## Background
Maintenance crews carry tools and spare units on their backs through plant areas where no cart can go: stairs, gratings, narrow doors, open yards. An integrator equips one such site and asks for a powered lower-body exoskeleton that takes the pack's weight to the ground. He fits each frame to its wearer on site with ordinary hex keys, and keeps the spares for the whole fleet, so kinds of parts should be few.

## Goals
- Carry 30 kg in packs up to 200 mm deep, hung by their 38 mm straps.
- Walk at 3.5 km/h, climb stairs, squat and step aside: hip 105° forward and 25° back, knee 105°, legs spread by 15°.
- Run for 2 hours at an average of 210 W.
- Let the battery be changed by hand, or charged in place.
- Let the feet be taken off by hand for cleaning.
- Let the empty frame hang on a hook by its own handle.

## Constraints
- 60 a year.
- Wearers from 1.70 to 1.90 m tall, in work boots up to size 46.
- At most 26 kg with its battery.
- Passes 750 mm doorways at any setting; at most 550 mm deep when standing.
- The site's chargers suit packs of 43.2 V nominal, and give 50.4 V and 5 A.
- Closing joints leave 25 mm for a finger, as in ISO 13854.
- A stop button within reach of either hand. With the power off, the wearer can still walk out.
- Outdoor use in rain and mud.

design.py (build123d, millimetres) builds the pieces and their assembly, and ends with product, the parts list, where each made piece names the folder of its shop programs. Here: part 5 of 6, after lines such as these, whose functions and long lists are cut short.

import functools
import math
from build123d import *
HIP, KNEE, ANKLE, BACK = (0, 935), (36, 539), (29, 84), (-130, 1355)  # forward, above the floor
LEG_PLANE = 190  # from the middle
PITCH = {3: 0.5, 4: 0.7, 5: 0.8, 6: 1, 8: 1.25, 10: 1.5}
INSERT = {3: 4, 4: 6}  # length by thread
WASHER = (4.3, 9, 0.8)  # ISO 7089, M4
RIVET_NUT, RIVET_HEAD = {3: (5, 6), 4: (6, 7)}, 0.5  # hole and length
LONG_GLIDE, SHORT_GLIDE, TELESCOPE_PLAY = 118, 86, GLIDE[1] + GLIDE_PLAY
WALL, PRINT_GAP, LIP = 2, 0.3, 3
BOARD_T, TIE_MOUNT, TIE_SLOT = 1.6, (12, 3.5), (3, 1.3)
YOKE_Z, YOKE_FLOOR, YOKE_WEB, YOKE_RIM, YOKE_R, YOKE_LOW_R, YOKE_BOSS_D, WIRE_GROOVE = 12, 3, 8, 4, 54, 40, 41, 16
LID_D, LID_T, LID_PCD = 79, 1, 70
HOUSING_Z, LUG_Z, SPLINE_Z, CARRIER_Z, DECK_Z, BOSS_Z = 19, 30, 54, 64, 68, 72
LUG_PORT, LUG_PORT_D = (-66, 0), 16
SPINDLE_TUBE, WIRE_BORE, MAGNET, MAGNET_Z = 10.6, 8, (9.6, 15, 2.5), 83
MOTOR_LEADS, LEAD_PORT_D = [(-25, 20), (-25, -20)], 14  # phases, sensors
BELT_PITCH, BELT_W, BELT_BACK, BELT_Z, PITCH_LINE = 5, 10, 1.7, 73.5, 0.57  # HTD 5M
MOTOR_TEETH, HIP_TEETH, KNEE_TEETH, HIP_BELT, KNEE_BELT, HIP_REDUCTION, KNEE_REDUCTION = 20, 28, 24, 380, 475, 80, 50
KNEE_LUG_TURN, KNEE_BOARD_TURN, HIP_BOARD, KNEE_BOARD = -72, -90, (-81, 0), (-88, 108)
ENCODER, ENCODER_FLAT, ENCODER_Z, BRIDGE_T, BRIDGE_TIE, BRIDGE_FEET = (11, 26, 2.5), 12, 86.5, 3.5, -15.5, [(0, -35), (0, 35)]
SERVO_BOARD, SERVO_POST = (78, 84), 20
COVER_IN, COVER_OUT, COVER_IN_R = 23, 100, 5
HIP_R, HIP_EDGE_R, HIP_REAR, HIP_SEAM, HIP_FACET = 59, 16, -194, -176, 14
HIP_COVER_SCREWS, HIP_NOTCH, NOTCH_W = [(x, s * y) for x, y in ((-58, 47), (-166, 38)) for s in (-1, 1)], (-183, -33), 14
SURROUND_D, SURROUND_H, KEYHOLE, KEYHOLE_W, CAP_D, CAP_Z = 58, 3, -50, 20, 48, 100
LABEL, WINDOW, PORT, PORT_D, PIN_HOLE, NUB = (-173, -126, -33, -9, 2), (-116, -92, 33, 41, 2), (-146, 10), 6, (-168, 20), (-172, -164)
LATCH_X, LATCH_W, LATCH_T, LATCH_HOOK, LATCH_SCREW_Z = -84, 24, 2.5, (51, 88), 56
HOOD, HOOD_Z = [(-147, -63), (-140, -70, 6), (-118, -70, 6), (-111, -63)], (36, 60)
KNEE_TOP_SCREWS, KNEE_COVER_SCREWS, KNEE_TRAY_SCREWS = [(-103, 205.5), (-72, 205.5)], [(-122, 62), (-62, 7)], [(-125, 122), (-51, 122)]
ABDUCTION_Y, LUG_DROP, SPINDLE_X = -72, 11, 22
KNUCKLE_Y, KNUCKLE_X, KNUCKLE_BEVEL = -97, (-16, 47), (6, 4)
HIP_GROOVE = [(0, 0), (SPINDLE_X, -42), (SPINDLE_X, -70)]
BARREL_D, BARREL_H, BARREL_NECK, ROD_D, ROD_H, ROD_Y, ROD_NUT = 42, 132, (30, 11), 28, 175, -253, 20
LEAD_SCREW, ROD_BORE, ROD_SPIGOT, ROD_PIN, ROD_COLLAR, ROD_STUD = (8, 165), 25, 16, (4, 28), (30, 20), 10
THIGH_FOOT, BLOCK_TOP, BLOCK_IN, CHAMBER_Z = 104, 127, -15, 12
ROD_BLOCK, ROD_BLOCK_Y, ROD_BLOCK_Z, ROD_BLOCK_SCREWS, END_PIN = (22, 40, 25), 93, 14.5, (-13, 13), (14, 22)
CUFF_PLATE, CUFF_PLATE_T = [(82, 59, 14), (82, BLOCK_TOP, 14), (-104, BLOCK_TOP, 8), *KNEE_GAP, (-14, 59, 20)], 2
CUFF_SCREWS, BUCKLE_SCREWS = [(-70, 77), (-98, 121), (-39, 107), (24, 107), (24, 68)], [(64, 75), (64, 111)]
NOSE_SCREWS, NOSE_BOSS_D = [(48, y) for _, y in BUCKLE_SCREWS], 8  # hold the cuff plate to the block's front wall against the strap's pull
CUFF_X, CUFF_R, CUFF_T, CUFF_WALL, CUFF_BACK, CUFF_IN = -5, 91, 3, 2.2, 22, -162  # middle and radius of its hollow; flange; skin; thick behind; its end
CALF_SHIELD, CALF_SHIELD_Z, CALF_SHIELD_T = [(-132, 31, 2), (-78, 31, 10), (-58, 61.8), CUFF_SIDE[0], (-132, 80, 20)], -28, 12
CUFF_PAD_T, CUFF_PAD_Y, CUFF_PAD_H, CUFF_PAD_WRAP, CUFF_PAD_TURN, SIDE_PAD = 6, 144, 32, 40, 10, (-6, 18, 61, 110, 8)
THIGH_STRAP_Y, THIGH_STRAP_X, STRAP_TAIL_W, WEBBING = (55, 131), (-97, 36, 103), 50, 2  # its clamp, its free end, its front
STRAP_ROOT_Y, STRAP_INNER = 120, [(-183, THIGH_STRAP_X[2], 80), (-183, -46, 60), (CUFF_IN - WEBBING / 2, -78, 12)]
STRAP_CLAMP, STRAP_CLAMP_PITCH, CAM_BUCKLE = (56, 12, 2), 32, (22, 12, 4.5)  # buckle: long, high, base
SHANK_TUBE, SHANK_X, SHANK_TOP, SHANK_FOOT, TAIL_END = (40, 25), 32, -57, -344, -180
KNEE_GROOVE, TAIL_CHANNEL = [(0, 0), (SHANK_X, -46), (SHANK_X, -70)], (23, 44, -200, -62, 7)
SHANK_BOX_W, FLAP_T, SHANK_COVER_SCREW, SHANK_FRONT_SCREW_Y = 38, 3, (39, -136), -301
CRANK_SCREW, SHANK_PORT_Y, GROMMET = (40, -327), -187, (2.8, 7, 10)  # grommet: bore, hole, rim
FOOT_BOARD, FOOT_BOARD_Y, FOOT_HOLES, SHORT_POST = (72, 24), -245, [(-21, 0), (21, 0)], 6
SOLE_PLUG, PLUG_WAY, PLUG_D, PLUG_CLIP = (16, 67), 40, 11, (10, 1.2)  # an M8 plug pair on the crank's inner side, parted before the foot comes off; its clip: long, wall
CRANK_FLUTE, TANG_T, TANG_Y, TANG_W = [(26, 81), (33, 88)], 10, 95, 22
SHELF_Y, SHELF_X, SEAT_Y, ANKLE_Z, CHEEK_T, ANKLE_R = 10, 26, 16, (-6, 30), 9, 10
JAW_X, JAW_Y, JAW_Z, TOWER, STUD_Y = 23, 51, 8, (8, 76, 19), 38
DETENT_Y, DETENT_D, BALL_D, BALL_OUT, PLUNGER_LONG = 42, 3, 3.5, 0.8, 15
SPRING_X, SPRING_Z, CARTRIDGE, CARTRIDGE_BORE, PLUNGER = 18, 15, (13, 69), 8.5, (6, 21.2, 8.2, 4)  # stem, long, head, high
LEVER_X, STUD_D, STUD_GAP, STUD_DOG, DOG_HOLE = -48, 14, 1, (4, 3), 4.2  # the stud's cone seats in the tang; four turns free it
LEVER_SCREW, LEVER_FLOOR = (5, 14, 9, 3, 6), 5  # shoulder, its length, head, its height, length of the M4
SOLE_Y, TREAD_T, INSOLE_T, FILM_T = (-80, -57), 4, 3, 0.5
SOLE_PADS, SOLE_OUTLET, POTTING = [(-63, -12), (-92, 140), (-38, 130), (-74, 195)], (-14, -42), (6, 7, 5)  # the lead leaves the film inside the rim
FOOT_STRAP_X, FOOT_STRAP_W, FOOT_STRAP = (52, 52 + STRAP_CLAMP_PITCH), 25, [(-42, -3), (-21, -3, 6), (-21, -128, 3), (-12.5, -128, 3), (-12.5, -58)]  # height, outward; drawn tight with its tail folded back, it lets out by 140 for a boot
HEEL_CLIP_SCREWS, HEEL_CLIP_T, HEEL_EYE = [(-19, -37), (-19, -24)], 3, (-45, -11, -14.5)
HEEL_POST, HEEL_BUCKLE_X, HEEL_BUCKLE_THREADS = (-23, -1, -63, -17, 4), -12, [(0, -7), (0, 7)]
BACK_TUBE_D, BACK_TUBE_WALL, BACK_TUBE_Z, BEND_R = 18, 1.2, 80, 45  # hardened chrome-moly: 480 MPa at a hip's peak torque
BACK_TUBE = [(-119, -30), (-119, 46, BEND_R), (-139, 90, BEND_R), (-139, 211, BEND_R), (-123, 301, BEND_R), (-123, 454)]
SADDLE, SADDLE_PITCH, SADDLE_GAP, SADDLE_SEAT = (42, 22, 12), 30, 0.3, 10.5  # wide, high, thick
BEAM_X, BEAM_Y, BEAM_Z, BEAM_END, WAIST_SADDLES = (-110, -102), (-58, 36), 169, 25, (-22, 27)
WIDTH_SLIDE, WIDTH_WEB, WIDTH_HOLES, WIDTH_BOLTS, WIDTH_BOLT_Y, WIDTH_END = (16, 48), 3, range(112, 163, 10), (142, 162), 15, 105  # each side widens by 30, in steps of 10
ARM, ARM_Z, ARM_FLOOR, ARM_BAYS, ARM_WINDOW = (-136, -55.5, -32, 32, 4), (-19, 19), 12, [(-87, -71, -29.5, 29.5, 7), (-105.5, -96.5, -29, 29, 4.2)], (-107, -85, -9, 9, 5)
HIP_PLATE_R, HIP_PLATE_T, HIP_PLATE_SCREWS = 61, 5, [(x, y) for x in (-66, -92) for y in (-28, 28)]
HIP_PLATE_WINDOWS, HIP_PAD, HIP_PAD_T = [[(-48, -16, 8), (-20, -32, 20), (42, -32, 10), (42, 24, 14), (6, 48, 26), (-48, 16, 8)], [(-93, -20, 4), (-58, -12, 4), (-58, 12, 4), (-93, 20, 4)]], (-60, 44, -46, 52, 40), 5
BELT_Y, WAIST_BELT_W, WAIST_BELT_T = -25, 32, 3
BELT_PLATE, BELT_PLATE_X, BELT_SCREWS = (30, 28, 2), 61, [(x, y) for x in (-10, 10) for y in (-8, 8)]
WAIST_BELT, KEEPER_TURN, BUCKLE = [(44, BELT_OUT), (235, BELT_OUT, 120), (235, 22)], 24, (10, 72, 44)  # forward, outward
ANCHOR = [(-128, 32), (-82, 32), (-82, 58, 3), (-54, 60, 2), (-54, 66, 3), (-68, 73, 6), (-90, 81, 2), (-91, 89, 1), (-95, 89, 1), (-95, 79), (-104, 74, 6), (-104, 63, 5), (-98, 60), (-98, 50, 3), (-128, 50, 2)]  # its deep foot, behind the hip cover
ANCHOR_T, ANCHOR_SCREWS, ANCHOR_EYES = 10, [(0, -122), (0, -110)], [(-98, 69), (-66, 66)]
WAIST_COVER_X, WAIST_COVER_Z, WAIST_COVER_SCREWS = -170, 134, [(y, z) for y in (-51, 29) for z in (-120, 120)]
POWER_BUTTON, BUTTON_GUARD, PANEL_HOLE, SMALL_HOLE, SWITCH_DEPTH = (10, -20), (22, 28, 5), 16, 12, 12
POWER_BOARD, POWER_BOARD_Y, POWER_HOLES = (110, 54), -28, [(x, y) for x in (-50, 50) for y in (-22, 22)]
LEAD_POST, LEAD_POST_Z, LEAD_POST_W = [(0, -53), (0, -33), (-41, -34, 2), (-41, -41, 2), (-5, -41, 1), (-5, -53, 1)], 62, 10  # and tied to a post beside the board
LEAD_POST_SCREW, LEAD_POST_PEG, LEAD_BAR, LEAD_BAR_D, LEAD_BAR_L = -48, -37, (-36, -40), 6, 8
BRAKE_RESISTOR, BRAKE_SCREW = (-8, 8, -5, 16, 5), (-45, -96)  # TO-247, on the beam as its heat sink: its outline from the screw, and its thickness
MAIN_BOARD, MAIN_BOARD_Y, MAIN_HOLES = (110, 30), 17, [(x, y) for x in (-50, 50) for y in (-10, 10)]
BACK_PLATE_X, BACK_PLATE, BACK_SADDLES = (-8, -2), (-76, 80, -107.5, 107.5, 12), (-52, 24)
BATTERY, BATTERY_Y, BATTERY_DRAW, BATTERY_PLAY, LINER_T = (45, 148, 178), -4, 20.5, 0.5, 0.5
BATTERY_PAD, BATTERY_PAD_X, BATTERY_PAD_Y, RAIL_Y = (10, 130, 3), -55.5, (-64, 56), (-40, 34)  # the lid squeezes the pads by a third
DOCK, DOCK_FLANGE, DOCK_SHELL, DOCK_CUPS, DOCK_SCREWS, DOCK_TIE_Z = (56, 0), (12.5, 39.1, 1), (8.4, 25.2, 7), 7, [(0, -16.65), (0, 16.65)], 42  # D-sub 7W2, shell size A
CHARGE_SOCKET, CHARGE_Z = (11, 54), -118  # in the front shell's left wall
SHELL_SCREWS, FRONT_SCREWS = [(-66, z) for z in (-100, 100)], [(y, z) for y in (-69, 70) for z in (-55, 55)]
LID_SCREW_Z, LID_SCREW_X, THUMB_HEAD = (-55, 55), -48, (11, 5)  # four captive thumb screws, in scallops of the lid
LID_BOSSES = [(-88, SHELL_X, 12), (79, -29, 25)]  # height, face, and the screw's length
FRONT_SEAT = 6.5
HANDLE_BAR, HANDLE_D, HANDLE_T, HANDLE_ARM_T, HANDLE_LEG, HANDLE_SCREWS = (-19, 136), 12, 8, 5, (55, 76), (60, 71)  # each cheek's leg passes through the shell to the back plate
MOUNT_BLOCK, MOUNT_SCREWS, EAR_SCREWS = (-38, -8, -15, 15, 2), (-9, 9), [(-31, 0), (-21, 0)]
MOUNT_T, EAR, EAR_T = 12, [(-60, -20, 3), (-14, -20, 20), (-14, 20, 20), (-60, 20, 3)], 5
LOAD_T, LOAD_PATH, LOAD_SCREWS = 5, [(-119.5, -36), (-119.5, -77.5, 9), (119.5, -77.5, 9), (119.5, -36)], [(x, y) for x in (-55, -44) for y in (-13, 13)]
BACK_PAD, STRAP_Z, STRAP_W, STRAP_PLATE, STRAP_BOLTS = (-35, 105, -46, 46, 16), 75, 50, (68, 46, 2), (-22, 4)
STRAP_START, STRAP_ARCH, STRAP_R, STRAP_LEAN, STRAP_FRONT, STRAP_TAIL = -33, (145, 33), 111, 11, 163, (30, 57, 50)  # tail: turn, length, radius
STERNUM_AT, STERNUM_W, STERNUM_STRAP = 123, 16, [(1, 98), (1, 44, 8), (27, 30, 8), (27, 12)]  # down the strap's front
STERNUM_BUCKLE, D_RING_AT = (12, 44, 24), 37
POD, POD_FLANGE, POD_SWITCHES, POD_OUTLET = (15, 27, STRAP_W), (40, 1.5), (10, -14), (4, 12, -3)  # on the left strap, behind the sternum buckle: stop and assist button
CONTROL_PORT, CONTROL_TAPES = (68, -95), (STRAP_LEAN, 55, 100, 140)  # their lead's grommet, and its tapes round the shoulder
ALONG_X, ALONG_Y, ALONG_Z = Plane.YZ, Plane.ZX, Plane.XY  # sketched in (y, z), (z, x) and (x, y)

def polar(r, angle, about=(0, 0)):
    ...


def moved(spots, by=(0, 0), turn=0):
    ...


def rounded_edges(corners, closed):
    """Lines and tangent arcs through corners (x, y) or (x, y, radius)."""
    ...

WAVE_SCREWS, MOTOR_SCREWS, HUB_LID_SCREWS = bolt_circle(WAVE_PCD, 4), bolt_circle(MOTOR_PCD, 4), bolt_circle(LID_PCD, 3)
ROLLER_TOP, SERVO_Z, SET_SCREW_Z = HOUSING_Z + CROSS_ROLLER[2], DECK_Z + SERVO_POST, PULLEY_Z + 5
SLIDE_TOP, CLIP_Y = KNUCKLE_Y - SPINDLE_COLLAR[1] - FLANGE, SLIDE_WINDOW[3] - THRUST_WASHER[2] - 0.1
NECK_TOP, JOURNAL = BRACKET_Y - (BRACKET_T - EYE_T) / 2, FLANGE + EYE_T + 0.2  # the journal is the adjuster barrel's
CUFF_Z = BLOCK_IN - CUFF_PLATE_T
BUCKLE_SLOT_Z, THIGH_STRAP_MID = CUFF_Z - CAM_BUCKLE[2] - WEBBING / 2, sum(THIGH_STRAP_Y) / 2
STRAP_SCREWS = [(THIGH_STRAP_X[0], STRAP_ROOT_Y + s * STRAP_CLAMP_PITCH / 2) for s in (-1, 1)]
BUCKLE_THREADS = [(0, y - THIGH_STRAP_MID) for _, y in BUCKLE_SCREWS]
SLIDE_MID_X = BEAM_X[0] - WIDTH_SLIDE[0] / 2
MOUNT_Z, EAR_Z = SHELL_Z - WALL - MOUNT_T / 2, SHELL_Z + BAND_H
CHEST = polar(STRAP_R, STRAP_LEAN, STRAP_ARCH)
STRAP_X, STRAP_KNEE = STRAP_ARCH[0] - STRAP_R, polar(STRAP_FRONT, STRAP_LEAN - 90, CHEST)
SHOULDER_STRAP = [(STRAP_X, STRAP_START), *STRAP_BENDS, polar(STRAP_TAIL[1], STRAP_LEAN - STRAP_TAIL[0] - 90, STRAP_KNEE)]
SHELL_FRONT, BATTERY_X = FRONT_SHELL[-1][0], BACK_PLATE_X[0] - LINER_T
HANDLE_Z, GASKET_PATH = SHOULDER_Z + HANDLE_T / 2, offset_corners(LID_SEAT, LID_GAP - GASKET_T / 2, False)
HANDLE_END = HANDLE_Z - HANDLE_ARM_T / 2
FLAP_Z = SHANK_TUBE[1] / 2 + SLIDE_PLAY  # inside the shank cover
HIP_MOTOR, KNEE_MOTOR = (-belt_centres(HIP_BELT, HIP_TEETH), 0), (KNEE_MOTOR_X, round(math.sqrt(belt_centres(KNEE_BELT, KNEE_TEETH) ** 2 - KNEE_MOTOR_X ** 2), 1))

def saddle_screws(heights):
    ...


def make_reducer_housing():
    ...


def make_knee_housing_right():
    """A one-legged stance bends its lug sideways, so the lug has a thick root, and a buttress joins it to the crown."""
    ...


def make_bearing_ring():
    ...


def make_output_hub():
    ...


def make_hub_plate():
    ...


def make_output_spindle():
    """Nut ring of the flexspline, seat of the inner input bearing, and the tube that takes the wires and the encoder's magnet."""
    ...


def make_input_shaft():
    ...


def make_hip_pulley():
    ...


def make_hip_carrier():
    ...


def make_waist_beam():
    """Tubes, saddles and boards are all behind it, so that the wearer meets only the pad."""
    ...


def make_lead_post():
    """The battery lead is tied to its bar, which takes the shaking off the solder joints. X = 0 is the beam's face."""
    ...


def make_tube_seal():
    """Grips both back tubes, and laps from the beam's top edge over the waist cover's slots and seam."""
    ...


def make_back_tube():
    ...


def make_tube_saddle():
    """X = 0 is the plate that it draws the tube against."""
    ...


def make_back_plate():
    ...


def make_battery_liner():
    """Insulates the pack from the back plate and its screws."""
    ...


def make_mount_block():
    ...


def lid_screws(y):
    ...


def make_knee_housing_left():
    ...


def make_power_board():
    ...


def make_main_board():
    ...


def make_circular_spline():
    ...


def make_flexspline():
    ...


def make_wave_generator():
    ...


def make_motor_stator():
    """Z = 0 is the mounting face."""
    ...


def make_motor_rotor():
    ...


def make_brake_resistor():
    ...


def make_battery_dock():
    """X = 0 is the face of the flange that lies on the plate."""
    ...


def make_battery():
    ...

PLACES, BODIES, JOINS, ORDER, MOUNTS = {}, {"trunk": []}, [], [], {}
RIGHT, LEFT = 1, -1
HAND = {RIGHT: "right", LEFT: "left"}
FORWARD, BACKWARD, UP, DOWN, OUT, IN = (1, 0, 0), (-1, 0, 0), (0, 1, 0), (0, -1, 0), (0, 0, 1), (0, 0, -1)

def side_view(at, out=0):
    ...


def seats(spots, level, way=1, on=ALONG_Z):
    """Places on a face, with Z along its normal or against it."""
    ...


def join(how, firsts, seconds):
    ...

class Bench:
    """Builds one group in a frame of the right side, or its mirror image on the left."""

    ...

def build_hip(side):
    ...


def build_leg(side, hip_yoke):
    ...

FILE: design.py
def fit_cuff(b):
    cuff, loop, face = Bench(b.side, b.frame), Bench(b.side, b.frame), CUFF_Z - CUFF_T
    shell = cuff.put("Cuff shell*", "thigh")
    join("press", cuff.axial("Insert M4", "thigh", seats(STRAP_SCREWS, CUFF_IN, -1)), shell)
    join("clamp", loop.put("Thigh buckle", "thigh", seats([(BUCKLE_SCREWS[0][0], THIGH_STRAP_MID)], CUFF_Z, -1)), loop.put("Thigh strap*", "thigh", Pos(Y=THIGH_STRAP_MID), FORWARD))
    cuff.take("thigh strap", loop, FORWARD, 80)
    cuff.axial("Strap clamp", "thigh", [Plane((THIGH_STRAP_X[0], STRAP_ROOT_Y, CUFF_IN - WEBBING), UP, IN).location])
    cuff.axial("Button screw M4x10", "thigh", seats(STRAP_SCREWS, CUFF_IN - WEBBING - STRAP_CLAMP[2], -1))
    b.steps.append({"group": b.name("cuff"), "steps": cuff.steps})
    b.put("Cuff plate", "thigh", Pos(Z=BLOCK_IN - CUFF_PLATE_T / 2), IN, across="z")
    b.axial("Button screw M4x8", "thigh", seats(NOSE_SCREWS, CUFF_Z, -1))
    b.steps.append({"put": ["@" + b.name("cuff")], "path": [b.way(0, 0, -8), b.way(-260, 0, 0)]})
    for piece, level in (("Washer M4", face), ("Button screw M4x12", face - WASHER[2])):  # from inside the cuff
        b.steps.append({"put": [b.copy(piece, "thigh", place, "y") for place in seats(CUFF_SCREWS, level, -1)], "path": [b.way(0, 0, -CUFF_R), b.way(0, -140, 0)]})
    b.axial("Button screw M4x6", "thigh", seats(BUCKLE_SCREWS, BLOCK_IN))
    join("glue", b.put("Cuff pad", "thigh", Pos(Y=CUFF_PAD_Y), FORWARD, 60) + b.put("Cuff side pad", "thigh", Pos(Z=face - CUFF_PAD_T / 2), IN, 60, "z"), shell)
    join("glue", b.put("Calf shield", "thigh", Pos(Z=CALF_SHIELD_Z), DOWN, 60, "z"), shell)


def close_leg(side):
    """Lids, covers and the cuff go on once the wires are in."""
    hip, knee = (Bench(side, side_view(at, LEG_PLANE), ORDER) for at in (HIP, KNEE))
    for b, word, fixed, spots, fronts in ((hip, "hip", "trunk", HIP_COVER_SCREWS, [HIP_NOTCH]), (knee, "knee", "thigh", KNEE_COVER_SCREWS, KNEE_TOP_SCREWS)):
        b.put("Hub lid", f"{word} yoke", Pos(Z=-YOKE_Z - LID_T), IN)
        b.axial("Button screw M3x6", f"{word} yoke", seats(HUB_LID_SCREWS, -YOKE_Z - LID_T, -1))
        shell = Bench(side, b.frame)
        cover = shell.put(f"{word.title()} outer cover*", fixed)
        join("press", shell.axial("Insert M3", fixed, seats(spots, DECK_Z, -1)), cover)
        if word == "hip":
            window = Pos((WINDOW[0] + WINDOW[1]) / 2, (WINDOW[2] + WINDOW[3]) / 2, COVER_OUT - 1)
            join("glue", shell.put("Hip cap", fixed, Pos(Z=CAP_Z)) + shell.put("Charge window", fixed, window), cover)
            join("snap", shell.put("Vent plug", fixed, Pos(*PORT, COVER_OUT)), cover)
        b.take(f"{word} cover", shell, OUT, 60)
        b.axial("Screw M3x12", fixed, seats(spots, CARRIER_Z - 4, -1), 100)
        b.axial("Screw M3x8", fixed, seats(fronts, BOSS_Z))
    join("glue", hip.put("Vent hood", "trunk", Pos(Z=sum(HOOD_Z) / 2), DOWN, across="z"), [f"Hip inner cover {hip.hand}-1"])
    for s in (-1, 1):
        hip.put("Cover latch", "trunk", Pos(LATCH_X) * Rot(Z=90 - 90 * s), across="x")
        hip.axial("Countersunk screw M3x6", "trunk", seats([(LATCH_SCREW_Z, LATCH_X)], s * (HIP_R + LATCH_T), s, ALONG_Y))
    fit_cuff(knee)
    shin, flaps = Bench(side, knee.frame), [seats([SHANK_COVER_SCREW], s * (FLAP_Z + INSERT[3]), s) for s in (-1, 1)]
    cover = shin.put("Shank cover", "shank", across="z")
    for flap in flaps:
        join("press", shin.axial("Insert M3", "shank", flap), cover)
    knee.take("shank cover", shin, FORWARD, 80)
    knee.axial("Button screw M4x12", "shank", seats([(SHANK_FRONT_SCREW_Y, 0)], SHANK_X + SHANK_TUBE[0] / 2 + 5, 1, ALONG_X), 60)
    for flap in flaps:
        knee.axial("Button screw M3x6", "shank", flap)
    face = ARM_Z[0] - HIP_PLATE_T
    hip.put("Cord anchor", "trunk", way=UP, across="z")
    hip.axial("Button screw M4x25", "trunk", seats(ANCHOR_SCREWS, ANCHOR[-1][1], 1, ALONG_Y))
    plate = hip.put("Hip plate", "trunk", Pos(Z=face + HIP_PLATE_T / 2), FORWARD, 200, "z")
    hip.axial("Button screw M4x12", "trunk", seats(HIP_PLATE_SCREWS, face, -1))
    join("glue", hip.put("Hip pad", "trunk", Pos(Z=face - HIP_PAD_T / 2), IN, across="z"), plate)


def fit_belt():
    (x, y, r), steps, halves = WAIST_BELT[1], [], []
    for side in HAND:
        b, half = (Bench(side, side_view(HIP) * Pos(Y=BELT_Y) * Rot(X=90), s) for s in (steps, []))
        halves += half.put("Waist belt", "trunk", across="z")
        keeper = [half.copy("Belt keeper", "trunk", Pos(x - r, y - r) * Rot(Z=90 - KEEPER_TURN) * Pos(r), "z")]
        half.steps.append({"put": keeper, "along": halves[-1]})
        join("sew", keeper, halves[-1:])
        if side == RIGHT:
            buckle = b.put("Belt buckle", "trunk", Pos(x))
        b.take("belt half", half, UP, 60)
    join("clamp", buckle, halves)
    Bench(RIGHT, side_view(HIP), ORDER).take("belt", b, FORWARD, 120)
    for side in HAND:
        end = Bench(side, side_view(HIP) * seats([(BELT_PLATE_X, BELT_Y)], y - WAIST_BELT_T / 2, -1)[0], ORDER)
        end.put("Belt plate", "trunk")
        end.axial("Button screw M3x10", "trunk", seats(BELT_SCREWS, BELT_PLATE[2]))


def build_trunk():
    waist, back = Bench(RIGHT, side_view(HIP), ORDER), Bench(RIGHT, side_view(BACK), ORDER)
    both = lambda z, x=0, y=0: [Pos(x, y, s * z) for s in (1, -1)]
    beam = waist.put("Waist beam", "trunk")
    for piece, spots, y in (("Power board", POWER_HOLES, POWER_BOARD_Y), ("Main board", MAIN_HOLES, MAIN_BOARD_Y)):
        board = waist.at(waist_board(y))
        board.axial("Standoff M3x6", "trunk", seats(spots, -SHORT_POST))
        board.put(piece, "trunk")
        board.axial("Button screw M3x6", "trunk", seats(spots, BOARD_T))
    waist.put("Lead post", "trunk", Pos(BEAM_X[0], 0, LEAD_POST_Z), BACKWARD)
    waist.axial("Button screw M4x12", "trunk", seats([(LEAD_POST_SCREW, LEAD_POST_Z)], BEAM_X[0] + LEAD_POST[-1][0], -1, ALONG_X))
    waist.put("Brake resistor", "trunk", Pos(BEAM_X[0], *BRAKE_SCREW), BACKWARD)
    waist.axial("Screw M3x12", "trunk", seats([BRAKE_SCREW], BEAM_X[0] - BRAKE_RESISTOR[-1], -1, ALONG_X))
    spine = Bench(RIGHT, waist.frame)
    join("glue", spine.put("Tube seal", "trunk", Pos(Y=BEAM_Y[1])), beam)
    tubes = spine.put("Back tube", "trunk", both(BACK_TUBE_Z), UP)
    for tube, s in zip(tubes, HAND):
        for (x, y), way in ((BACK_TUBE[0], -1), (BACK_TUBE[-1], 1)):
            join("glue", spine.axial("Tube bush", "trunk", seats([(s * BACK_TUBE_Z, x)], y, way, ALONG_Y)), [tube])
    waist.take("back tubes", spine, BACKWARD, 80)
    plate = back.put("Back plate", "trunk", way=BACKWARD)
    for b, face, heights, s in ((waist, BEAM_X[0], WAIST_SADDLES, -1), (back, BACK_PLATE_X[1], BACK_SADDLES, 1)):
        for saddle, tube in zip(b.put("Tube saddle", "trunk", [at * Rot(Y=90 - 90 * s) for y in heights for at in both(BACK_TUBE_Z, face, y)], (s, 0, 0)), tubes * len(heights)):
            join("clamp", [saddle], [tube])
        b.axial("Screw M5x16", "trunk", seats(saddle_screws(heights), face + s * SADDLE_SEAT, s, ALONG_X))
    for side in HAND:
        b = Bench(side, back.frame, ORDER)
        b.put("Mount block", "trunk", Pos(Z=MOUNT_Z), BACKWARD)
        b.axial("Screw M5x12", "trunk", seats([(y, MOUNT_Z - 1) for y in MOUNT_SCREWS], BACK_PLATE_X[1], 1, ALONG_X))
    join("glue", back.put("Battery liner", "trunk", way=BACKWARD), plate)
    back.put("Battery dock", "trunk", Pos(BACK_PLATE_X[0], *DOCK), BACKWARD)
    back.axial("Button screw M3x6", "trunk", seats(moved(DOCK_SCREWS, DOCK), BACK_PLATE_X[0] - DOCK_FLANGE[2], -1, ALONG_X))
    back.tie_mount("back plate", "trunk", plate, (BACK_PLATE_X[1], DOCK[0], DOCK_TIE_Z), FORWARD, OUT)


def waist_board(y):
    return side_view(HIP) * Plane((BEAM_X[0] - SHORT_POST, y, 0), x_dir=OUT, z_dir=BACKWARD).location


def panel_part(b, piece, nut, place):
    b.axial(piece, "trunk", [place])
    b.axial(nut, "trunk", [place * Pos(Z=-WALL) * Rot(X=180)], 30)


def close_waist():
    waist = Bench(RIGHT, side_view(HIP), ORDER)
    box = Bench(RIGHT, waist.frame)
    box.put("Waist cover", "trunk")
    panel_part(box, "Power button", "Panel nut", *seats([POWER_BUTTON], WAIST_COVER_X, -1, ALONG_X))
    waist.take("waist cover", box, BACKWARD, 100)
    waist.axial("Button screw M4x12", "trunk", seats(WAIST_COVER_SCREWS, BEAM_X[0] - 4, -1, ALONG_X), 100)
    join("glue", waist.put("Lumbar pad", "trunk", Pos(BEAM_X[1], sum(BEAM_Y) / 2), FORWARD), ["Waist beam-1"])


def pod_frame():
    return side_view(BACK) * Pos(*CHEST) * Rot(Z=STRAP_LEAN) * Pos(WEBBING / 2, -STERNUM_AT, -STRAP_Z)


def close_back():
    back = Bench(RIGHT, side_view(BACK), ORDER)
    box, controls = Bench(RIGHT, back.frame), Bench(RIGHT, pod_frame())
    shell, pod = box.put("Rear shell", "trunk"), controls.put("Control pod", "trunk")
    for y, x, _ in LID_BOSSES:
        join("press", box.axial("Insert M4", "trunk", seats(lid_screws(y), x, -1, ALONG_X)), shell)
    join("press", box.axial("Insert M4", "trunk", seats(SHELL_SCREWS, BACK_PLATE_X[0], 1, ALONG_X)), shell)
    for piece, nut, z in zip(("Stop button", "Assist button"), ("Panel nut", "Small panel nut"), POD_SWITCHES):
        panel_part(controls, piece, nut, *seats([(0, z)], POD[0], 1, ALONG_X))
    join("glue", box.put("Back skirt", "trunk", way=DOWN), shell)
    back.take("rear shell", box, BACKWARD, 80)
    join("glue", back.put("Handle cheek", "trunk", [Pos(Z=s * HANDLE_Z) for s in HAND], BACKWARD), shell)  # sealed with silicone
    back.axial("Button screw M4x12", "trunk", seats(SHELL_SCREWS, BACK_PLATE_X[1], 1, ALONG_X))
    back.axial("Screw M4x16", "trunk", seats([(y, s * HANDLE_Z) for y in HANDLE_SCREWS for s in HAND], BACK_PLATE_X[1], 1, ALONG_X))
    cover = Bench(RIGHT, back.frame)
    front = cover.put("Front shell", "trunk")
    panel_part(cover, "Charging socket", "Small panel nut", *seats([CHARGE_SOCKET], CHARGE_Z, -1))
    back.take("front shell", cover, FORWARD, 80)
    back.axial("Button screw M4x12", "trunk", seats(FRONT_SCREWS, BACK_PLATE_X[1] + FRONT_SEAT, 1, ALONG_X))
    join("snap", back.axial("Grommet", "trunk", seats([CONTROL_PORT], SHELL_FRONT, 1, ALONG_X)), front)
    join("glue", back.put("Back pad", "trunk", way=FORWARD), front)
    sides = [Bench(side, back.frame, ORDER) for side in HAND]
    for b in sides:
        b.put("Ear plate", "trunk")
        b.axial("Button screw M5x20", "trunk", seats(EAR_SCREWS, EAR_Z + EAR_T))
    back.put("Handle bar", "trunk", Pos(*HANDLE_BAR), UP)
    back.put("Load bracket", "trunk", way=BACKWARD)
    chest = Pos(*CHEST) * Rot(Z=STRAP_LEAN)  # Y runs up the strap's front
    tail = Pos(*SHOULDER_STRAP[-1]) * Rot(Z=STRAP_LEAN - STRAP_TAIL[0])
    land, bolts, halves = STRAP_X - WEBBING / 2, [(y, STRAP_Z) for y in STRAP_BOLTS], []
    for b in sides:
        b.axial("Button screw M4x12", "trunk", seats([HANDLE_BAR], HANDLE_END + HANDLE_ARM_T))
        b.axial("Button screw M5x10", "trunk", seats(LOAD_SCREWS, EAR_Z + EAR_T + LOAD_T))
        join("press", b.axial("Insert M4", "trunk", seats(bolts, land, 1, ALONG_X)), front)
        sewn = Bench(b.side, b.frame)
        strap = sewn.put("Shoulder strap", "trunk", Pos(Z=STRAP_Z), across="z")
        join("clamp", sewn.put("Cord buckle", "trunk", tail * Pos(0, 0, STRAP_Z), tuple(-Plane(tail).y_dir), across="z"), strap)
        join("glue", sewn.put("Shoulder pad", "trunk", Pos(Z=STRAP_Z), across="z"), strap)
        join("sew", sewn.put("Strap eye", "trunk", chest * Pos(WEBBING / 2, -D_RING_AT, STRAP_Z), FORWARD, across="z"), strap)
        join("sew", half := sewn.put("Sternum strap", "trunk", chest * Pos(WEBBING / 2, -STERNUM_AT) * Rot(X=90), FORWARD, across="z"), strap)
        halves += half
        if b.side == LEFT:
            sewn.take("controls", controls, tuple(Plane(chest).x_dir), 60)
            join("sew", pod, strap)
        b.take("shoulder strap", sewn, OUT, 160)
        if b.side == RIGHT:
            buckle = b.put("Sternum buckle", "trunk", chest * Pos(WEBBING / 2 + STERNUM_STRAP[-1][0], -STERNUM_AT) * Rot(X=90), IN)
        b.put("Strap plate", "trunk", Pos(land + WEBBING, 0, STRAP_Z), across="z")
        b.axial("Button screw M4x10", "trunk", seats(bolts, land + WEBBING + STRAP_PLATE[2], 1, ALONG_X))
    join("clamp", buckle, halves)


def fit_battery():
    """Pack and lid go in last, by the way that the wearer changes them."""
    back = Bench(RIGHT, side_view(BACK), ORDER)
    ORDER.append({"put": [back.copy("Battery", "trunk", Pos(BATTERY_X, BATTERY_Y), "y")], "path": [back.way(-BATTERY_DRAW - BATTERY_PLAY, 0, 0), back.way(0, 200, 0)]})
    lid = Bench(RIGHT, back.frame)
    join("glue", lid.put("Battery lid", "trunk"), lid.put("Battery pad", "trunk", [Pos(BATTERY_PAD_X, y) for y in BATTERY_PAD_Y], FORWARD) + lid.put("Lid gasket", "trunk", way=FORWARD))
    ORDER.extend([{"group": "battery lid", "steps": lid.steps}, {"put": ["@battery lid"], "path": [back.way(-15, 0, 0), back.way(0, 220, 0)]}])
    for y, _, long in LID_BOSSES:
        back.axial(f"Thumb screw M4x{long}", "trunk", seats(lid_screws(y), LID_SCREW_X, -1, ALONG_X))


def build():
    build_trunk()
    for side in HAND:
        b = Bench(side, side_view(HIP, LEG_PLANE), ORDER)
        hip, yoke = build_hip(side)
        b.take("hip", hip, OUT, 120)
        b.axial("Screw M6x25", "trunk", seats([(t * WIDTH_BOLT_Y, z - LEG_PLANE) for z in WIDTH_BOLTS for t in (-1, 1)], BEAM_X[0] - WIDTH_SLIDE[0], -1, ALONG_X), 100)
        build_leg(side, yoke)
    close_back()
    close_waist()
    for side in HAND:
        close_leg(side)
    fit_belt()
    fit_battery()


# ---------------------------------------------------------------- Wiring
VOLTS, MOTOR_AMPS = 43.2, 8
BUS, LINK, SOLE = ["+12V", "GND", "CANH", "CANL"], ["+12V", "GND", "HALT", "STOP", "VBAT", "VMOTOR", "ASSIST"], ["+3V3", "HEEL", "BALL", "EDGE", "TOE"]
CONTROLS = ["+12V", "ARMED", "ASSIST", "GND"]
JOINT_SENSOR, MOTOR_SENSORS = (["+3V3", "GND", "SCK", "MISO", "MOSI", *more] for more in (["CS_JOINT"], ["CS_MOTOR", "NTC", "GND"]))
COLOURS = ["red", "black", "yellow", "green", "blue", "white", "orange", "grey"]
BATTERY_BUNDLE, WAIST_BUNDLE, THIGH_BUNDLE, THIN_BUNDLE, CAN_PAIR = 10, 6.4, 3.8, 2.6, 1.8
FREE_LENGTHS = {  # of each harness, from each end or hold to the next
    "battery power": [56, 620, 40], "battery data": [740], "charge lead": [135], "brake lead": [110], "link": [40], "power button": [110], "chest controls": [16, 16, 55, 65, 90, 95, 85, 55, 660],
    "phases": [43], "motor sensors": [60], "hip encoder": [45], "right knee encoder": [150], "left knee encoder": [135],
    "waist bus": [84, 110, 94, 28, 85, 46], "thigh bus": [10.5, 150, 180, 62, 200, 65, 22, 29, 39],
    "right shank bus": [95, 156, 135, 105, 25], "left shank bus": [120, 156, 135, 105, 25], "shin lead": [38, 65], "sole lead": [90, 43],
}


class Loom:
    """One harness; each place is given in the frame of a bench."""

    def __init__(self, word, after, hand=None):
        self.word, self.lengths = word, iter(FREE_LENGTHS.get(f"{hand} {word}", FREE_LENGTHS.get(word, [])))
        self.harness = {"name": (f"{hand} {word}" if hand else word).capitalize(), "after": after, "ends": {}, "holds": {}, "runs": [], "wires": []}

    def plug(self, name, board, ref, **more):
        self.harness["ends"][name] = {"board": board, "ref": ref, **more}
        return name

    def end(self, name, b, on, by, at, out, row, **more):
        self.harness["ends"][name] = {"on": on, "by": by, "at": b.point(*at), "out": b.way(*out), "row": b.way(*row), **more}
        return name

    def hold(self, name, b, at, along, **how):
        self.harness["holds"][name] = {**how, "at": b.point(*at), "along": b.way(*along)}
        return name

    def tie(self, name, b, bundle):
        mount, at, normal, along = MOUNTS[b.name(name)]
        self.harness["holds"][name] = {"tie": mount, "at": [round(a + n * (TIE_MOUNT[1] + bundle / 2), 2) for a, n in zip(at, normal)], "along": along}
        return name

    def run(self, *stations, **more):
        via = []
        for station in stations[:-1]:
            via += [station, next(self.lengths, 0)] if isinstance(station, str) else [station]
        self.harness["runs"].append({"via": via + [stations[-1]], **more})

    def wires(self, nets, first, second, size="AWG26 silicone", amps=0.3, colours=COLOURS):
        self.harness["wires"] += [[net, f"{first}.{k}", f"{second}.{k}", f"{size} {colour}", amps] for k, (net, colour) in enumerate(zip(nets, colours), 1)]

    def power(self, net, first, second, size, amps):
        self.wires(["GND", net], first, second, size, amps, ["black", "red"])

    def bus(self, first, second, size):
        """Beside a motor supply the bus has no ground wire of its own, so that no motor current finds its small contacts. CAN is a twisted pair from plug to plug."""
        self.wires(BUS[:1], first, second, size)
        self.harness["cables"] = [{"kind": "2x0.13 twisted pair, PTFE flex robot cable", "d": CAN_PAIR, "from": first, "to": second, "cores": [[BUS[k - 1], str(k), str(k), COLOURS[k - 1], 0.05] for k in (3, 4)]}]

    def sole_cable(self, first, second):
        self.harness["cables"] = [{"kind": "5x0.08 robot cable", "d": THIN_BUNDLE, "from": first, "to": second, "cores": [[net, str(k), str(k), COLOURS[k - 1], 0.01] for k, net in enumerate(SOLE, 1)]}]


def points(b, *spots):
    return [b.point(*at) for at in spots]


def drive_leads(b, word, n, motor, board_turn, encoder_at, encoder_way):
    m, board, looms = b.at(b.frame * Pos(*motor) * Rot(Z=board_turn)), f"Servo board-{n}", []
    for (x, y), title, ref, nets, size, amps in zip(MOTOR_LEADS, ("phases", "motor sensors"), ("J6", "J7"), ("UVW", MOTOR_SENSORS), ("AWG18 silicone", "AWG28 PTFE"), (MOTOR_AMPS, 0.05)):
        looms.append(w := Loom(title, board, b.name(word)))
        w.run(w.end("motor", m, f"Motor stator-{n}", "lead", (x, b.side * y, CARRIER_Z), OUT, UP), m.point(x + 4, b.side * y, SERVO_Z - 1), w.plug("servo", board, ref))
        w.wires(nets, "motor", "servo", size, amps)
    looms.append(w := Loom(f"{word} encoder", board, b.hand))
    w.run(w.end("encoder", b, f"Joint encoder-{n}", "lead", (*encoder_at, ENCODER_Z + ENCODER[2]), OUT, FORWARD), b.point(*encoder_way, SERVO_Z + 6), w.plug("servo", board, "J5"))
    w.wires(JOINT_SENSOR, "encoder", "servo", "AWG28 PTFE", 0.05)
    return looms


def through_joint(w, b, word, n, turn, groove, bundle):
    """From the encoder bridge down the hollow axis into the yoke's groove. The fine-stranded wires fill a quarter of the liner, and are tied
    with the joint at mid-travel: the 90 mm on the hip's axis twist 830 degrees a metre each way, of the 2000 that they bear."""
    way, top = Vector(*groove[1]).normalized(), ENCODER_Z + BRIDGE_T + bundle / 2
    bridge = w.hold("bridge", b.at(b.frame * Rot(Z=turn)), (BRIDGE_TIE, 0, top), FORWARD, tie=f"Encoder bridge-{n}")
    return [bridge, *points(b, (*polar(-6, turn), top), (0, 0, MAGNET_Z), (0, 0, YOKE_Z), (4 * way.X, 4 * way.Y, -3), (15 * way.X, 15 * way.Y, -7)), w.tie(f"{word} yoke", b, bundle)]


def leg_looms(side):
    hip, knee, ankle = (Bench(side, side_view(at, LEG_PLANE)) for at in (HIP, KNEE, ANKLE))
    leg, outlet = (1, "J2") if side == RIGHT else (2, "J3")
    upper, lower, foot, hung = f"Servo board-{2 * leg - 1}", f"Servo board-{2 * leg}", f"Foot board-{leg}", f"Thin nut M8-{leg}"
    looms = drive_leads(hip, "hip", 2 * leg - 1, HIP_MOTOR, 0, (0, -9.5 * side), (-16, -17 * side)) + drive_leads(knee, "knee", 2 * leg, KNEE_MOTOR, KNEE_BOARD_TURN, (-7, -6), (-60, 22))

    looms.append(w := Loom("waist bus", hung, hip.hand))
    fork = w.hold("fork", hip, (*LUG_PORT, LUG_Z + 6), OUT)
    w.run(w.plug("power", "Power board-1", outlet), w.hold("beam", hip, (BACK_TUBE[0][0] - BACK_TUBE_D + 2, 0, BACK_TUBE_Z - LEG_PLANE), OUT))  # the plugs' leads hold the slack for the hips' width
    w.run("beam", hip.point(SLIDE_MID_X, 0, WIDTH_END + 12 - LEG_PLANE), w.tie("arm", hip, WAIST_BUNDLE), *points(hip, (-98, 0, 5), (-78, 0, 4), (*LUG_PORT, HOUSING_Z)), fork, cover="braid")
    w.run(fork, w.plug("motor rail", upper, "J1", after=upper, fitted_in_place=True))
    w.run(w.plug("main", "Main board-1", outlet), "beam", cover="twisted")
    w.run(fork, w.plug("data", upper, "J2", after=upper), cover="twisted")
    w.power(f"VM_{hip.hand.upper()}>VM", "power", "motor rail", "AWG12 PTFE", 2 * MOTOR_AMPS)
    w.bus("main", "data", "AWG26 silicone")

    looms.append(w := Loom("thigh bus", hung, hip.hand))
    fork = w.hold("fork", knee, (KNEE_BOARD[0], 100, LUG_Z + 14), OUT)
    bridge, *axis = through_joint(w, hip, "hip", 2 * leg - 1, 0, HIP_GROOVE, THIGH_BUNDLE)
    w.run(w.plug("hip rail", upper, "J3", fitted_in_place=True), bridge)
    w.run(bridge, *axis, *points(hip, *((SPINDLE_X, y, 0) for y in (ABDUCTION_Y, KNUCKLE_Y, CLIP_Y - 8))), w.tie("slide top", hip, THIGH_BUNDLE))
    w.run("slide top", w.tie("slide end", hip, THIGH_BUNDLE), *points(knee, (0, 110, -6), (16, 84, -6), (-4, 66, -6), (-32, 57, -6), (-48, 74, 0)),  # the slack for the thigh's length
          w.tie("chamber", knee, THIGH_BUNDLE), knee.point(-84, 108, 15), fork, w.plug("knee rail", lower, "J1"))
    w.run(w.plug("hip data", upper, "J4", fitted_in_place=True), "bridge", cover="twisted")
    w.run(fork, w.plug("knee data", lower, "J2"), cover="twisted")
    w.power("VM_OUT>VM", "hip rail", "knee rail", "AWG18 PTFE flex", MOTOR_AMPS)
    w.bus("hip data", "knee data", "AWG26 PTFE flex")

    looms.append(w := Loom("shank bus", f"Shank knob-{leg}", hip.hand))
    face = SHANK_X + SHANK_TUBE[0] / 2
    w.run(w.plug("knee", lower, "J4"), knee.point(-55, 45, SERVO_Z + 4), *through_joint(w, knee, "knee", 2 * leg, KNEE_LUG_TURN, KNEE_GROOVE, THIN_BUNDLE), knee.point(SHANK_X, -60, 2), w.tie("tail", knee, THIN_BUNDLE),
          *points(knee, (20, -200, 3), (28, -221, 0), (38, -201, -2)), w.hold("grommet", knee, (face - 1, SHANK_PORT_Y, 0), FORWARD, by=f"Grommet-{leg}"), w.plug("foot", foot, "J1", fitted_in_place=True), cover="twisted")
    w.wires(BUS, "knee", "foot", "AWG26 PTFE flex")

    mouth, clip = (*SOLE_PLUG, -TANG_T / 2 - PLUG_CLIP[1] - PLUG_D / 2), f"Plug clip-{leg}"
    half = lambda w, s, other: w.end("ankle", ankle, clip, "M8 5", mouth, (*polar(s, PLUG_WAY), 0), OUT, mates=f"{hip.name(other).capitalize()}.ankle")
    looms.append(w := Loom("shin lead", "@" + hip.name("clamp lever"), hip.hand))
    w.run(w.plug("foot", foot, "J2", fitted_in_place=True), knee.point(face + 6, SHANK_FRONT_SCREW_Y, -9), w.tie("shin", knee, THIN_BUNDLE), knee.point(face + 4, SHANK_FOOT + 4, -13), half(w, 1, "sole lead"))
    w.sole_cable("foot", "ankle")
    looms.append(w := Loom("sole lead", "@" + hip.name("clamp lever"), hip.hand))
    w.run(half(w, -1, "shin lead"), ankle.point(-38, 28, -12), w.hold("heel", ankle, HEEL_EYE, DOWN, by=f"Heel clip {hip.hand}-1"),
          w.end("sole", ankle, f"Sole film {hip.hand}-1", "lead", (SOLE_OUTLET[1], SOLE_Y[1] + POTTING[2], SOLE_OUTLET[0]), UP, OUT))
    w.harness["ends"]["ankle"]["fitted_in_place"] = True
    w.sole_cable("ankle", "sole")
    return looms


def down_tube(side):
    """Through a back tube, and out of its foot into the waist cover."""
    (x, y), path = BACK_TUBE[0], Wire(rounded_edges(BACK_TUBE, False))
    return points(Bench(side, side_view(HIP)), *((*tuple(path @ (1 - k / 16))[:2], BACK_TUBE_Z) for k in range(17)), (x - 5, y - 14, BACK_TUBE_Z), (x - 20, y - 18, BACK_TUBE_Z - 3))


def trunk_looms():
    looms, rear, (y, z) = [], BEAM_X[0], DOCK
    waist, back, pod = (Bench(RIGHT, frame) for frame in (side_view(HIP), side_view(BACK), pod_frame()))
    cups = lambda w, up, pitch: w.end("dock", back, "Battery dock-1", "solder", (BACK_PLATE_X[0] + DOCK_CUPS, y + up, z), FORWARD, OUT, pitch=pitch)
    laid, tie_x = MOUNTS["right back plate"][0], rear + LEAD_BAR[0]
    looms.append(w := Loom("battery power", laid))
    w.run(cups(w, 0, 13.8), *points(back, (15, y, z + 10), (12, y, z + 26)), w.tie("back plate", back, BATTERY_BUNDLE), back.point(8, y, BACK_TUBE_Z - 12), *down_tube(RIGHT),
          w.hold("post", waist, (tie_x, LEAD_BAR[1] - (LEAD_BAR_D + BATTERY_BUNDLE) / 2, LEAD_POST_Z - (LEAD_POST_W + LEAD_BAR_L) / 2), IN, tie="Lead post-1"), w.plug("board", "Power board-1", "J1"))
    w.power("BAT", "dock", "board", "AWG10 silicone", 4 * MOTOR_AMPS)
    looms.append(w := Loom("battery data", laid))
    w.run(cups(w, -1.4, 2.8), *points(back, (8, y - 10, z - 10), (6, y - 10, 10 - BACK_TUBE_Z)),
          *down_tube(LEFT), *points(waist, (rear - 40, -14, -66), (rear - 34, 4, -34)), w.plug("board", "Main board-1", "J4"), cover="twisted")
    w.wires(BUS[1:], "dock", "board", colours=COLOURS[1:])
    looms.append(w := Loom("charge lead", laid))
    w.run(cups(w, 1.4, 2.8), *points(back, (8, y + 6, z - 12), (14, y + 2, -60)), w.end("socket", back, "Charging socket-1", "solder", (*CHARGE_SOCKET, CHARGE_Z + SWITCH_DEPTH), OUT, FORWARD, pitch=4))
    w.power("CHARGE", "dock", "socket", "AWG20 silicone", 5)
    looms.append(w := Loom("brake lead", laid))
    w.run(w.end("resistor", waist, "Brake resistor-1", "solder", (rear - 3, BRAKE_SCREW[0], BRAKE_SCREW[1] + BRAKE_RESISTOR[3]), OUT, UP, pitch=10.2), waist.point(rear - 24, -44, -58), w.plug("board", "Power board-1", "J7"))
    w.wires(["RAIL", "DUMP"], "resistor", "board", "AWG20 silicone", 2)
    looms.append(w := Loom("link", laid))
    w.run(w.plug("power", "Power board-1", "J4"), w.plug("main", "Main board-1", "J1"))
    w.wires(LINK, "power", "main")
    looms.append(w := Loom("power button", laid))
    w.run(w.plug("board", "Power board-1", "J6"), *points(waist, (rear - 36, -16, -26), (rear - 40, -4, -38), (rear - 28, 10, -30)), w.end("switch", waist, "Power button-1", "JST PH 2", (WAIST_COVER_X + SWITCH_DEPTH, *POWER_BUTTON), FORWARD, OUT))
    w.wires(["WAKE", "ON"], "board", "switch", amps=0.01)

    looms.append(w := Loom("chest controls", "Strap plate-2"))
    (level, *_, between), lane, on_strap = POD_OUTLET, CONTROL_PORT[1], {"by": "tape", "on": "Shoulder strap-2"}
    ends = [w.end(word, pod, f"{word.title()} button-1", "lead", (level + 1, 0, z + math.copysign(d / 2 - 1, between - z)), (0, 0, math.copysign(1, between - z)), UP) for word, z, d in zip(("stop", "assist"), POD_SWITCHES, (PANEL_HOLE, SMALL_HOLE))]
    tapes = [w.hold(f"shoulder {a}", back, (*polar(STRAP_R + (WEBBING + THIN_BUNDLE) / 2 + 0.1, a, STRAP_ARCH), lane), (*polar(1, a + 90), 0), **on_strap) for a in CONTROL_TAPES]
    w.run(ends[0], w.hold("pod", pod, POD_OUTLET, UP, by="glue", on="Control pod-1"))
    w.run(ends[1], "pod")
    w.run("pod", w.hold("chest", pod, (THIN_BUNDLE / 2 + 0.1, STERNUM_AT / 2, lane + STRAP_Z), UP, **on_strap), *tapes,
          w.hold("grommet", back, (SHELL_FRONT - 1, *CONTROL_PORT), BACKWARD, by="Grommet-3"), cover="braid")
    w.run("grommet", back.point(10, y + 8, -BACK_TUBE_Z - 6), *down_tube(LEFT), *points(waist, (rear - 34, -30, -64), (rear - 28, -10, -42)), w.plug("board", "Power board-1", "J5", fitted_in_place=True), cover="twisted")
    w.harness["wires"] = [[net, f"{ends[k // 2]}.{k % 2 + 1}", f"board.{k + 1}", f"AWG26 PTFE flex {COLOURS[k]}", 0.15] for k, net in enumerate(CONTROLS)]
    return looms


def harnesses():
    return [loom.harness for loom in trunk_looms() + leg_looms(RIGHT) + leg_looms(LEFT)]


# ---------------------------------------------------------------- Product
ALLOY, ALU, SHEET_ALU, STAINLESS, STEEL = "aluminium 7075-T6", "aluminium 6061-T6", "aluminium 5052-H32", "stainless steel 303", "alloy steel 42CrMo4"
BLACK, GRAPHITE, BLUE, BRIGHT = "#1d1e20 anodised aluminium", "#38393b anodised aluminium", "#2458ad anodised aluminium", "#a4a6aa anodised aluminium"

SILVER, GREY, SLATE, DARK, CLOTH = "#9a9ba0 paint", "#77787c paint", "#4c4e55 paint", "#18191a paint", "#232321 fabric"
MADE = {
    (ALLOY, BLACK): ["Reducer housing", "Knee housing*", "Bearing ring", "Output hub", "Hip yoke*", "Knee yoke*", "Thigh slide", "Adjuster bracket", "Thigh block*", "Shank clamp", "Ankle block*", "Ankle link",
                     "Hip arm", "Width slide", "Waist beam", "Cuff plate", "Lace hook", "Nut plate", "Handle cheek", "Handle bar"],
    (ALLOY, GRAPHITE): ["Shank crank", "Heel block*", "Output spindle", "Input shaft"],
    (ALLOY, "#66676b anodised aluminium"): ["Ear plate"],
    (ALLOY, BRIGHT): ["Hub plate", "Hip carrier", "Knee carrier*", "Motor pulley", "Hip pulley", "Knee pulley", "Back plate", "Tube sleeve"],
    (ALLOY, BLUE): ["Shank knob", "Clamp lever", "Spring housing"],
    (ALU, BLUE): ["Adjuster barrel", "Rod block"],
    (ALU, BRIGHT): ["Thigh tube", "Thigh collar", "Mount block"],
    (ALU, GRAPHITE): ["Hip cap", "Shank tube"],
    (ALU, BLACK): ["Tube saddle", "Hip plate", "Barrel guide", "Jaw plate", "Pin keeper", "Strap clamp"],
    (ALU, "chrome"): ["Adjuster rod", "Rod end"],
    (SHEET_ALU, BLACK): ["Hub lid", "Hip guard*", "Load bracket", "Strap plate", "Belt plate"],
    (STEEL, "#2458ad paint"): ["Clamp stud"],
    (STEEL, DARK): ["Back tube", "Hip knuckle*"],
    (STAINLESS, "stainless steel"): ["End pin", "Plunger"],
    ("stainless steel 304", "stainless steel"): ["Ankle spring", "Lever spring"],
    ("PA12", SILVER): ["Knee outer cover*", "Knee inner cover*", "Shank cover"],
    ("PA12", GREY): ["Hip outer cover*", "Hip inner cover*", "Waist cover", "Rear shell", "Back skirt"],
    ("PA12", SLATE): ["Front shell"],
    ("PA12", DARK): ["Cover latch", "Vent hood", "Cuff shell*", "Foot plate*", "Heel clip*", "Cord anchor", "Battery lid", "Control pod", "Tube guard"],
    ("PA12", "black plastic"): ["Encoder bridge", "Lead post"],
    ("PET", "white plastic"): ["Battery liner"],
    ("acrylic", "#35e03c plastic"): ["Charge window"],
    ("rubber", "black rubber"): ["Tread", "Toe pad", "Ankle cushion", "Tube seal"],
    ("foam", "#232321 foam"): ["Insole", "Cuff pad", "Cuff side pad", "Calf shield", "Hip pad", "Lumbar pad", "Back pad", "Battery pad", "Lid gasket", "Shoulder pad"],
    ("fabric", CLOTH): ["Thigh strap*", "Foot strap", "Foot tongue", "Heel strap", "Waist belt", "Shoulder strap", "Sternum strap"],
    ("FR4", "green"): ["Servo board", "Power board", "Main board", "Foot board"],
}


def threads(m, spots, start, end, male=False, pitch=None):
    return [{"male": male, "d": m, "pitch": pitch or PITCH[m], "from": [*at, start], "to": [*at, end]} for at in spots]


GEAR_SET = "strain wave gear set, cup type, size 25, 50:1, 51 N m rated, 127 N m peak"
HIP_GEAR_SET = "strain wave gear set, cup type, size 25, 80:1, 82 N m rated, 178 N m peak"
MOTOR = "flat brushless motor 80 x 36, 48 V 350 W, 0.9 N m rated, 2 N m peak, 85 rpm a volt, with encoder and thermistor"
ROLLER = "crossed roller bearing RB4510, 45 x 70 x 10"
BOUGHT = {
    **{name: {"bought": sold_as, "finish": "steel", "grams": grams} for part, grams in (("Circular spline", 200), ("Flexspline", 60), ("Wave generator", 160))
       for name, sold_as in ((part, GEAR_SET), (f"Hip {part.lower()}", HIP_GEAR_SET))},
    "Wave washer": {"bought": "bearing preload wave washer 21.5 x 25.7 x 0.3, 2 high when free, 70 N at 0.6", "material": "spring steel", "finish": "blackened steel", "grams": 0.4},
    "Motor stator": {"bought": MOTOR, "finish": "copper", "grams": 390, "threads": threads(4, MOTOR_SCREWS, 0, -7.5)},
    "Motor rotor": {"bought": MOTOR, "finish": "blackened steel", "grams": 210},
    "Crossed roller inner ring": {"bought": ROLLER, "finish": "steel", "grams": 50},
    "Crossed roller outer ring": {"bought": ROLLER, "finish": "steel", "grams": 100},
    "Lip seal": {"bought": "rotary lip seal 50 x 58 x 4", "material": "rubber NBR", "finish": "black rubber", "grams": 4},
    "Hip belt": {"bought": f"toothed belt HTD {HIP_BELT}-5M-{BELT_W}", "material": "rubber CR", "finish": "black rubber", "grams": 14},
    "Knee belt": {"bought": f"toothed belt HTD {KNEE_BELT}-5M-{BELT_W}", "material": "rubber CR", "finish": "black rubber", "grams": 18},
    "Encoder magnet": {"bought": "encoder ring magnet 9.6 x 15 x 2.5", "finish": "nickel", "grams": 2},
    "Joint encoder": {"bought": "absolute off-axis magnetic encoder, 17 bit, 3.3 V, with lead", "finish": "#14502a plastic", "grams": 4},
    "Stop pin": {"bought": "hardened dowel pin 8 x 24, ISO 8734", "material": "bearing steel 100Cr6", "finish": "steel", "grams": 9.4},
    "Dowel pin": {"bought": "hardened dowel pin 5 x 16, ISO 8734", "material": "bearing steel 100Cr6", "finish": "steel", "grams": 2.4},
    "Lever screw": {"bought": "shoulder screw 5 x 14, M4", "finish": "blackened steel", "grams": 3.7, "threads": threads(4, [(0, 0)], 0, -LEVER_SCREW[4], True)},
    **{f"Rivet nut M{m}": {"bought": f"steel blind rivet nut M{m}, knurled", "finish": "zinc steel", "grams": 1, "threads": threads(m, [(0, 0)], RIVET_HEAD, -long)} for m, (_, long) in RIVET_NUT.items()},
    "Guide bush": {"bought": "polymer plain bearing 28 x 32 x 12", "material": "PA6-GF30", "finish": "dark grey plastic", "grams": 3},
    "Pivot bush": {"bought": "flanged polymer plain bearing 10 x 12 x 10", "material": "PA6-GF30", "finish": "dark grey plastic", "grams": 1},
    "Spindle bush": {"bought": "flanged wrapped bearing, steel with PTFE lining, 20 x 22 x 15", "finish": "steel", "grams": 8},
    "Lower spindle bush": {"bought": "wrapped bearing, steel with PTFE lining, 20 x 22 x 15", "finish": "steel", "grams": 7},
    "Thrust washer": {"bought": "thrust washer, steel with PTFE lining, 20 x 25 x 1", "finish": "steel", "grams": 1.3},
    "Barrel bush": {"bought": "flanged polymer plain bearing 12 x 14 x 7", "material": "PA6-GF30", "finish": "dark grey plastic", "grams": 1},
    "Spindle clip": {"bought": "circlip for a 20 mm shaft, DIN 471", "material": "spring steel", "finish": "blackened steel", "grams": 1.3},
    "Lead screw": {"bought": "ROD M8x165"},
    "Grommet": {"bought": "cable grommet 2.8 x 7 x 2", "material": "rubber", "finish": "black rubber", "grams": 1},
    "Axis liner": {"bought": "thin-wall nylon sleeve, cable bush 7 x 7.9 x 78", "material": "PA6", "finish": "white plastic", "grams": 1},
    "Tube bush": {"bought": "nylon edge bush for 15.6 mm tube bore", "material": "PA6", "finish": "black plastic", "grams": 0.4},
    "Tie mount": {"bought": "self-adhesive cable tie mount 12 x 12", "material": "PA6", "finish": "black plastic", "grams": 0.4},
    "Plug clip": {"bought": "self-adhesive clip for an 11 mm plug", "material": "PA6", "finish": "black plastic", "grams": 0.6},
    **{name: {"bought": f"glide angle 5 x 5 x 0.5 of MoS2-filled nylon, {long} long", "material": "PA6", "finish": "black plastic", "grams": round(long / 190, 1)}
       for name, long in (("Long glide", LONG_GLIDE), ("Short glide", SHORT_GLIDE))},
    "Vent plug": {"bought": "snap-in membrane vent plug 6 mm", "material": "PA6", "finish": "black plastic", "grams": 1},
    "Ball plunger": {"bought": "spring ball plunger M6 x 15, heavy, 20 to 30 N", "finish": "#b8323a paint", "grams": 2, "threads": threads(6, [(0, 0)], 0, -PLUNGER_LONG, True)},
    "Battery": {"bought": "lithium-ion battery pack 12S2P, 43.2 V 10 Ah, with protection, a 40 A fuse, thermistor, and a 7W2 socket for power, 5 A of charge and CAN", "finish": "#2b3d66 plastic", "grams": 2000},
    "Battery dock": {"bought": "blind-mate panel connector, D-sub 7W2, two contacts of 40 A and five of 5 A, solder cups", "finish": "nickel", "grams": 14},
    "Brake resistor": {"bought": "thick film power resistor 15 ohm, 100 W, TO-247, insulated", "finish": "black plastic", "grams": 4},
    **{f"Thumb screw M4x{long}": {"bought": f"captive knurled thumb screw M4 x {long}, with a seal under its head", "finish": "blackened steel", "grams": round(3 + long / 12), "threads": threads(4, [(0, 0)], 8 - long, -long, True)}
       for _, _, long in LID_BOSSES},
    **{name: {"bought": sold_as, "finish": f"{colour} plastic", "grams": grams, "threads": threads(d, [(0, 0)], 0, -7, True, 1)} for name, sold_as, d, colour, grams in (
        ("Stop button", "latching emergency stop switch 16 mm, short body, sealed leads, 1 NC, 30 V 1 A", PANEL_HOLE, "red", 18), ("Power button", "latching push switch 16 mm, 60 V 0.5 A", PANEL_HOLE, "black", 12),
        ("Assist button", "momentary push switch 12 mm, sealed leads", SMALL_HOLE, "black", 5), ("Charging socket", "sealed DC panel socket 12 mm with cap, 60 V 5 A", SMALL_HOLE, "black", 6))},
    "Panel nut": {"bought": "panel nut M16 x 1", "finish": "nickel", "grams": 3, "threads": threads(PANEL_HOLE, [(0, 0)], 0, 3, False, 1)},
    "Small panel nut": {"bought": "panel nut M12 x 1", "finish": "nickel", "grams": 1.5, "threads": threads(SMALL_HOLE, [(0, 0)], 0, 3, False, 1)},
    **{f"Sole film {hand}": {"bought": f"film pressure sensor with four pads and a potted lead, {hand} foot", "material": "PET", "finish": "#b8862d plastic", "grams": 6} for hand in HAND.values()},
    **{f"Standoff M3x{h}": {"bought": f"aluminium hexagon spacer M3 x {h}, male and female", "finish": "aluminium", "grams": round(h / 14, 1), "threads": threads(3, [(0, 0)], 0, -4, True) + threads(3, [(0, 0)], h, h - 5)} for h in (SHORT_POST, SERVO_POST)},
    **{name: {"bought": f"screw-on cam buckle {wide} mm, with two M4 inserts", "material": "PA6-GF30", "finish": "black plastic", "grams": grams, "threads": threads(4, screws, 0, CAM_BUCKLE[2])}
       for name, wide, grams, screws in (("Thigh buckle", STRAP_TAIL_W, 18, BUCKLE_THREADS), ("Heel buckle", FOOT_STRAP_W, 10, HEEL_BUCKLE_THREADS))},
    **{name: {"bought": sold_as, "material": "acetal (POM)", "finish": "black plastic", "grams": grams} for name, sold_as, grams in (
        ("Belt buckle", "side release buckle 32 mm", 28), ("Sternum buckle", "side release buckle 16 mm", 7), ("Belt keeper", "webbing keeper 32 mm", 3),
        ("Cord buckle", "webbing end with cord lock 50 mm", 12), ("Strap eye", "sew-on accessory loop 24 mm", 2), ("Foot buckle", "cam buckle 25 mm", 7))},
}
STANDARDS = {"Screw": "ISO4762", "Button screw": "ISO7380", "Countersunk screw": "ISO10642", "Set screw": "ISO4026", "Lock nut": "ISO7040", "Thin nut": "ISO4035", "Washer": "ISO7089", "Pin": "ISO2338"}


def described(piece):
    """A piece's entry in the parts list."""
    kind, _, size = piece.rpartition(" ")
    for (material, finish), names in MADE.items():
        if piece in names or kind + "*" in names:
            return {"folder": piece.lower().replace(" ", "_"), "material": material, "finish": finish, **PLANNED.get(piece, {})}
    if piece in BOUGHT:
        return BOUGHT[piece]
    if kind == "Insert":
        return {"bought": f"INSERT {size}x{INSERT[int(size[1])]}"}
    if piece.startswith("Bearing"):
        return {"bought": "BEARING " + piece.split()[1]}
    return {"bought": f"{STANDARDS[kind]} {size}", "finish": "blackened steel"}


PLANNED = {  # threads of made pieces
    "Adjuster rod": {"threads": threads(LEAD_SCREW[0], [(0, 0)], ROD_H, ROD_H - ROD_NUT)},
    "Adjuster barrel": {"threads": threads(LEAD_SCREW[0], [(0, 0)], JOURNAL, -13)},
    "End pin": {"threads": threads(5, [(0, 0)], -ROD_BLOCK[0] / 2, -ROD_BLOCK[0] - 4, True)},
    "Shank knob": {"threads": threads(8, [(0, 0)], -2.5, -13, True)},
    "Clamp stud": {"threads": threads(6, [(0, 0)], -STUD_GAP, TANG_W / 2 - JAW_X, True)},
    "Spring housing": {"threads": threads(10, [(0, 0)], -1.5, SHELF_Y - SEAT_Y, True) + threads(10, [(0, 0)], CARTRIDGE[1], CARTRIDGE[1] - 14)},
}

if __name__ == "__main__":
    build()
    copies = lambda name, piece: [place * piece for place in PLACES[name]]
    assembly = Compound(children=[
        *copies("Waist beam", make_waist_beam()),  # Waist beam
        *copies("Power board", make_power_board()),  # Power board
        *copies("Main board", make_main_board()),  # Main board
        *copies("Lead post", make_lead_post()),  # Lead post
        *copies("Brake resistor", make_brake_resistor()),  # Brake resistor
        *copies("Back tube", make_back_tube()),  # Back tube
        *copies("Tube seal", make_tube_seal()),  # Tube seal
        *copies("Back plate", make_back_plate()),  # Back plate
        *copies("Tube saddle", make_tube_saddle()),  # Tube saddle
        *copies("Mount block", make_mount_block()),  # Mount block
        *copies("Battery liner", make_battery_liner()),  # Battery liner
        *copies("Battery dock", make_battery_dock()),  # Battery dock
        *copies("Battery", make_battery()),  # Battery
        *copies("Reducer housing", make_reducer_housing()),  # Reducer housing
        *copies("Knee housing right", make_knee_housing_right()),  # Knee housing right
        *copies("Knee housing left", make_knee_housing_left()),  # Knee housing left
        *copies("Bearing ring", make_bearing_ring()),  # Bearing ring
        *copies("Output hub", make_output_hub()),  # Output hub
        *copies("Hub plate", make_hub_plate()),  # Hub plate
        *copies("Flexspline", make_flexspline()),  # Flexspline
        *copies("Hip flexspline", make_flexspline()),  # Hip flexspline
        *copies("Output spindle", make_output_spindle()),  # Output spindle
        *copies("Circular spline", make_circular_spline()),  # Circular spline
        *copies("Hip circular spline", make_circular_spline()),  # Hip circular spline
        *copies("Input shaft", make_input_shaft()),  # Input shaft
        *copies("Wave generator", make_wave_generator()),  # Wave generator
        *copies("Hip wave generator", make_wave_generator()),  # Hip wave generator
        *copies("Hip carrier", make_hip_carrier()),  # Hip carrier
        *copies("Motor stator", make_motor_stator()),  # Motor stator
        *copies("Motor rotor", make_motor_rotor()),  # Motor rotor
        *copies("Hip pulley", make_hip_pulley()),  # Hip pulley
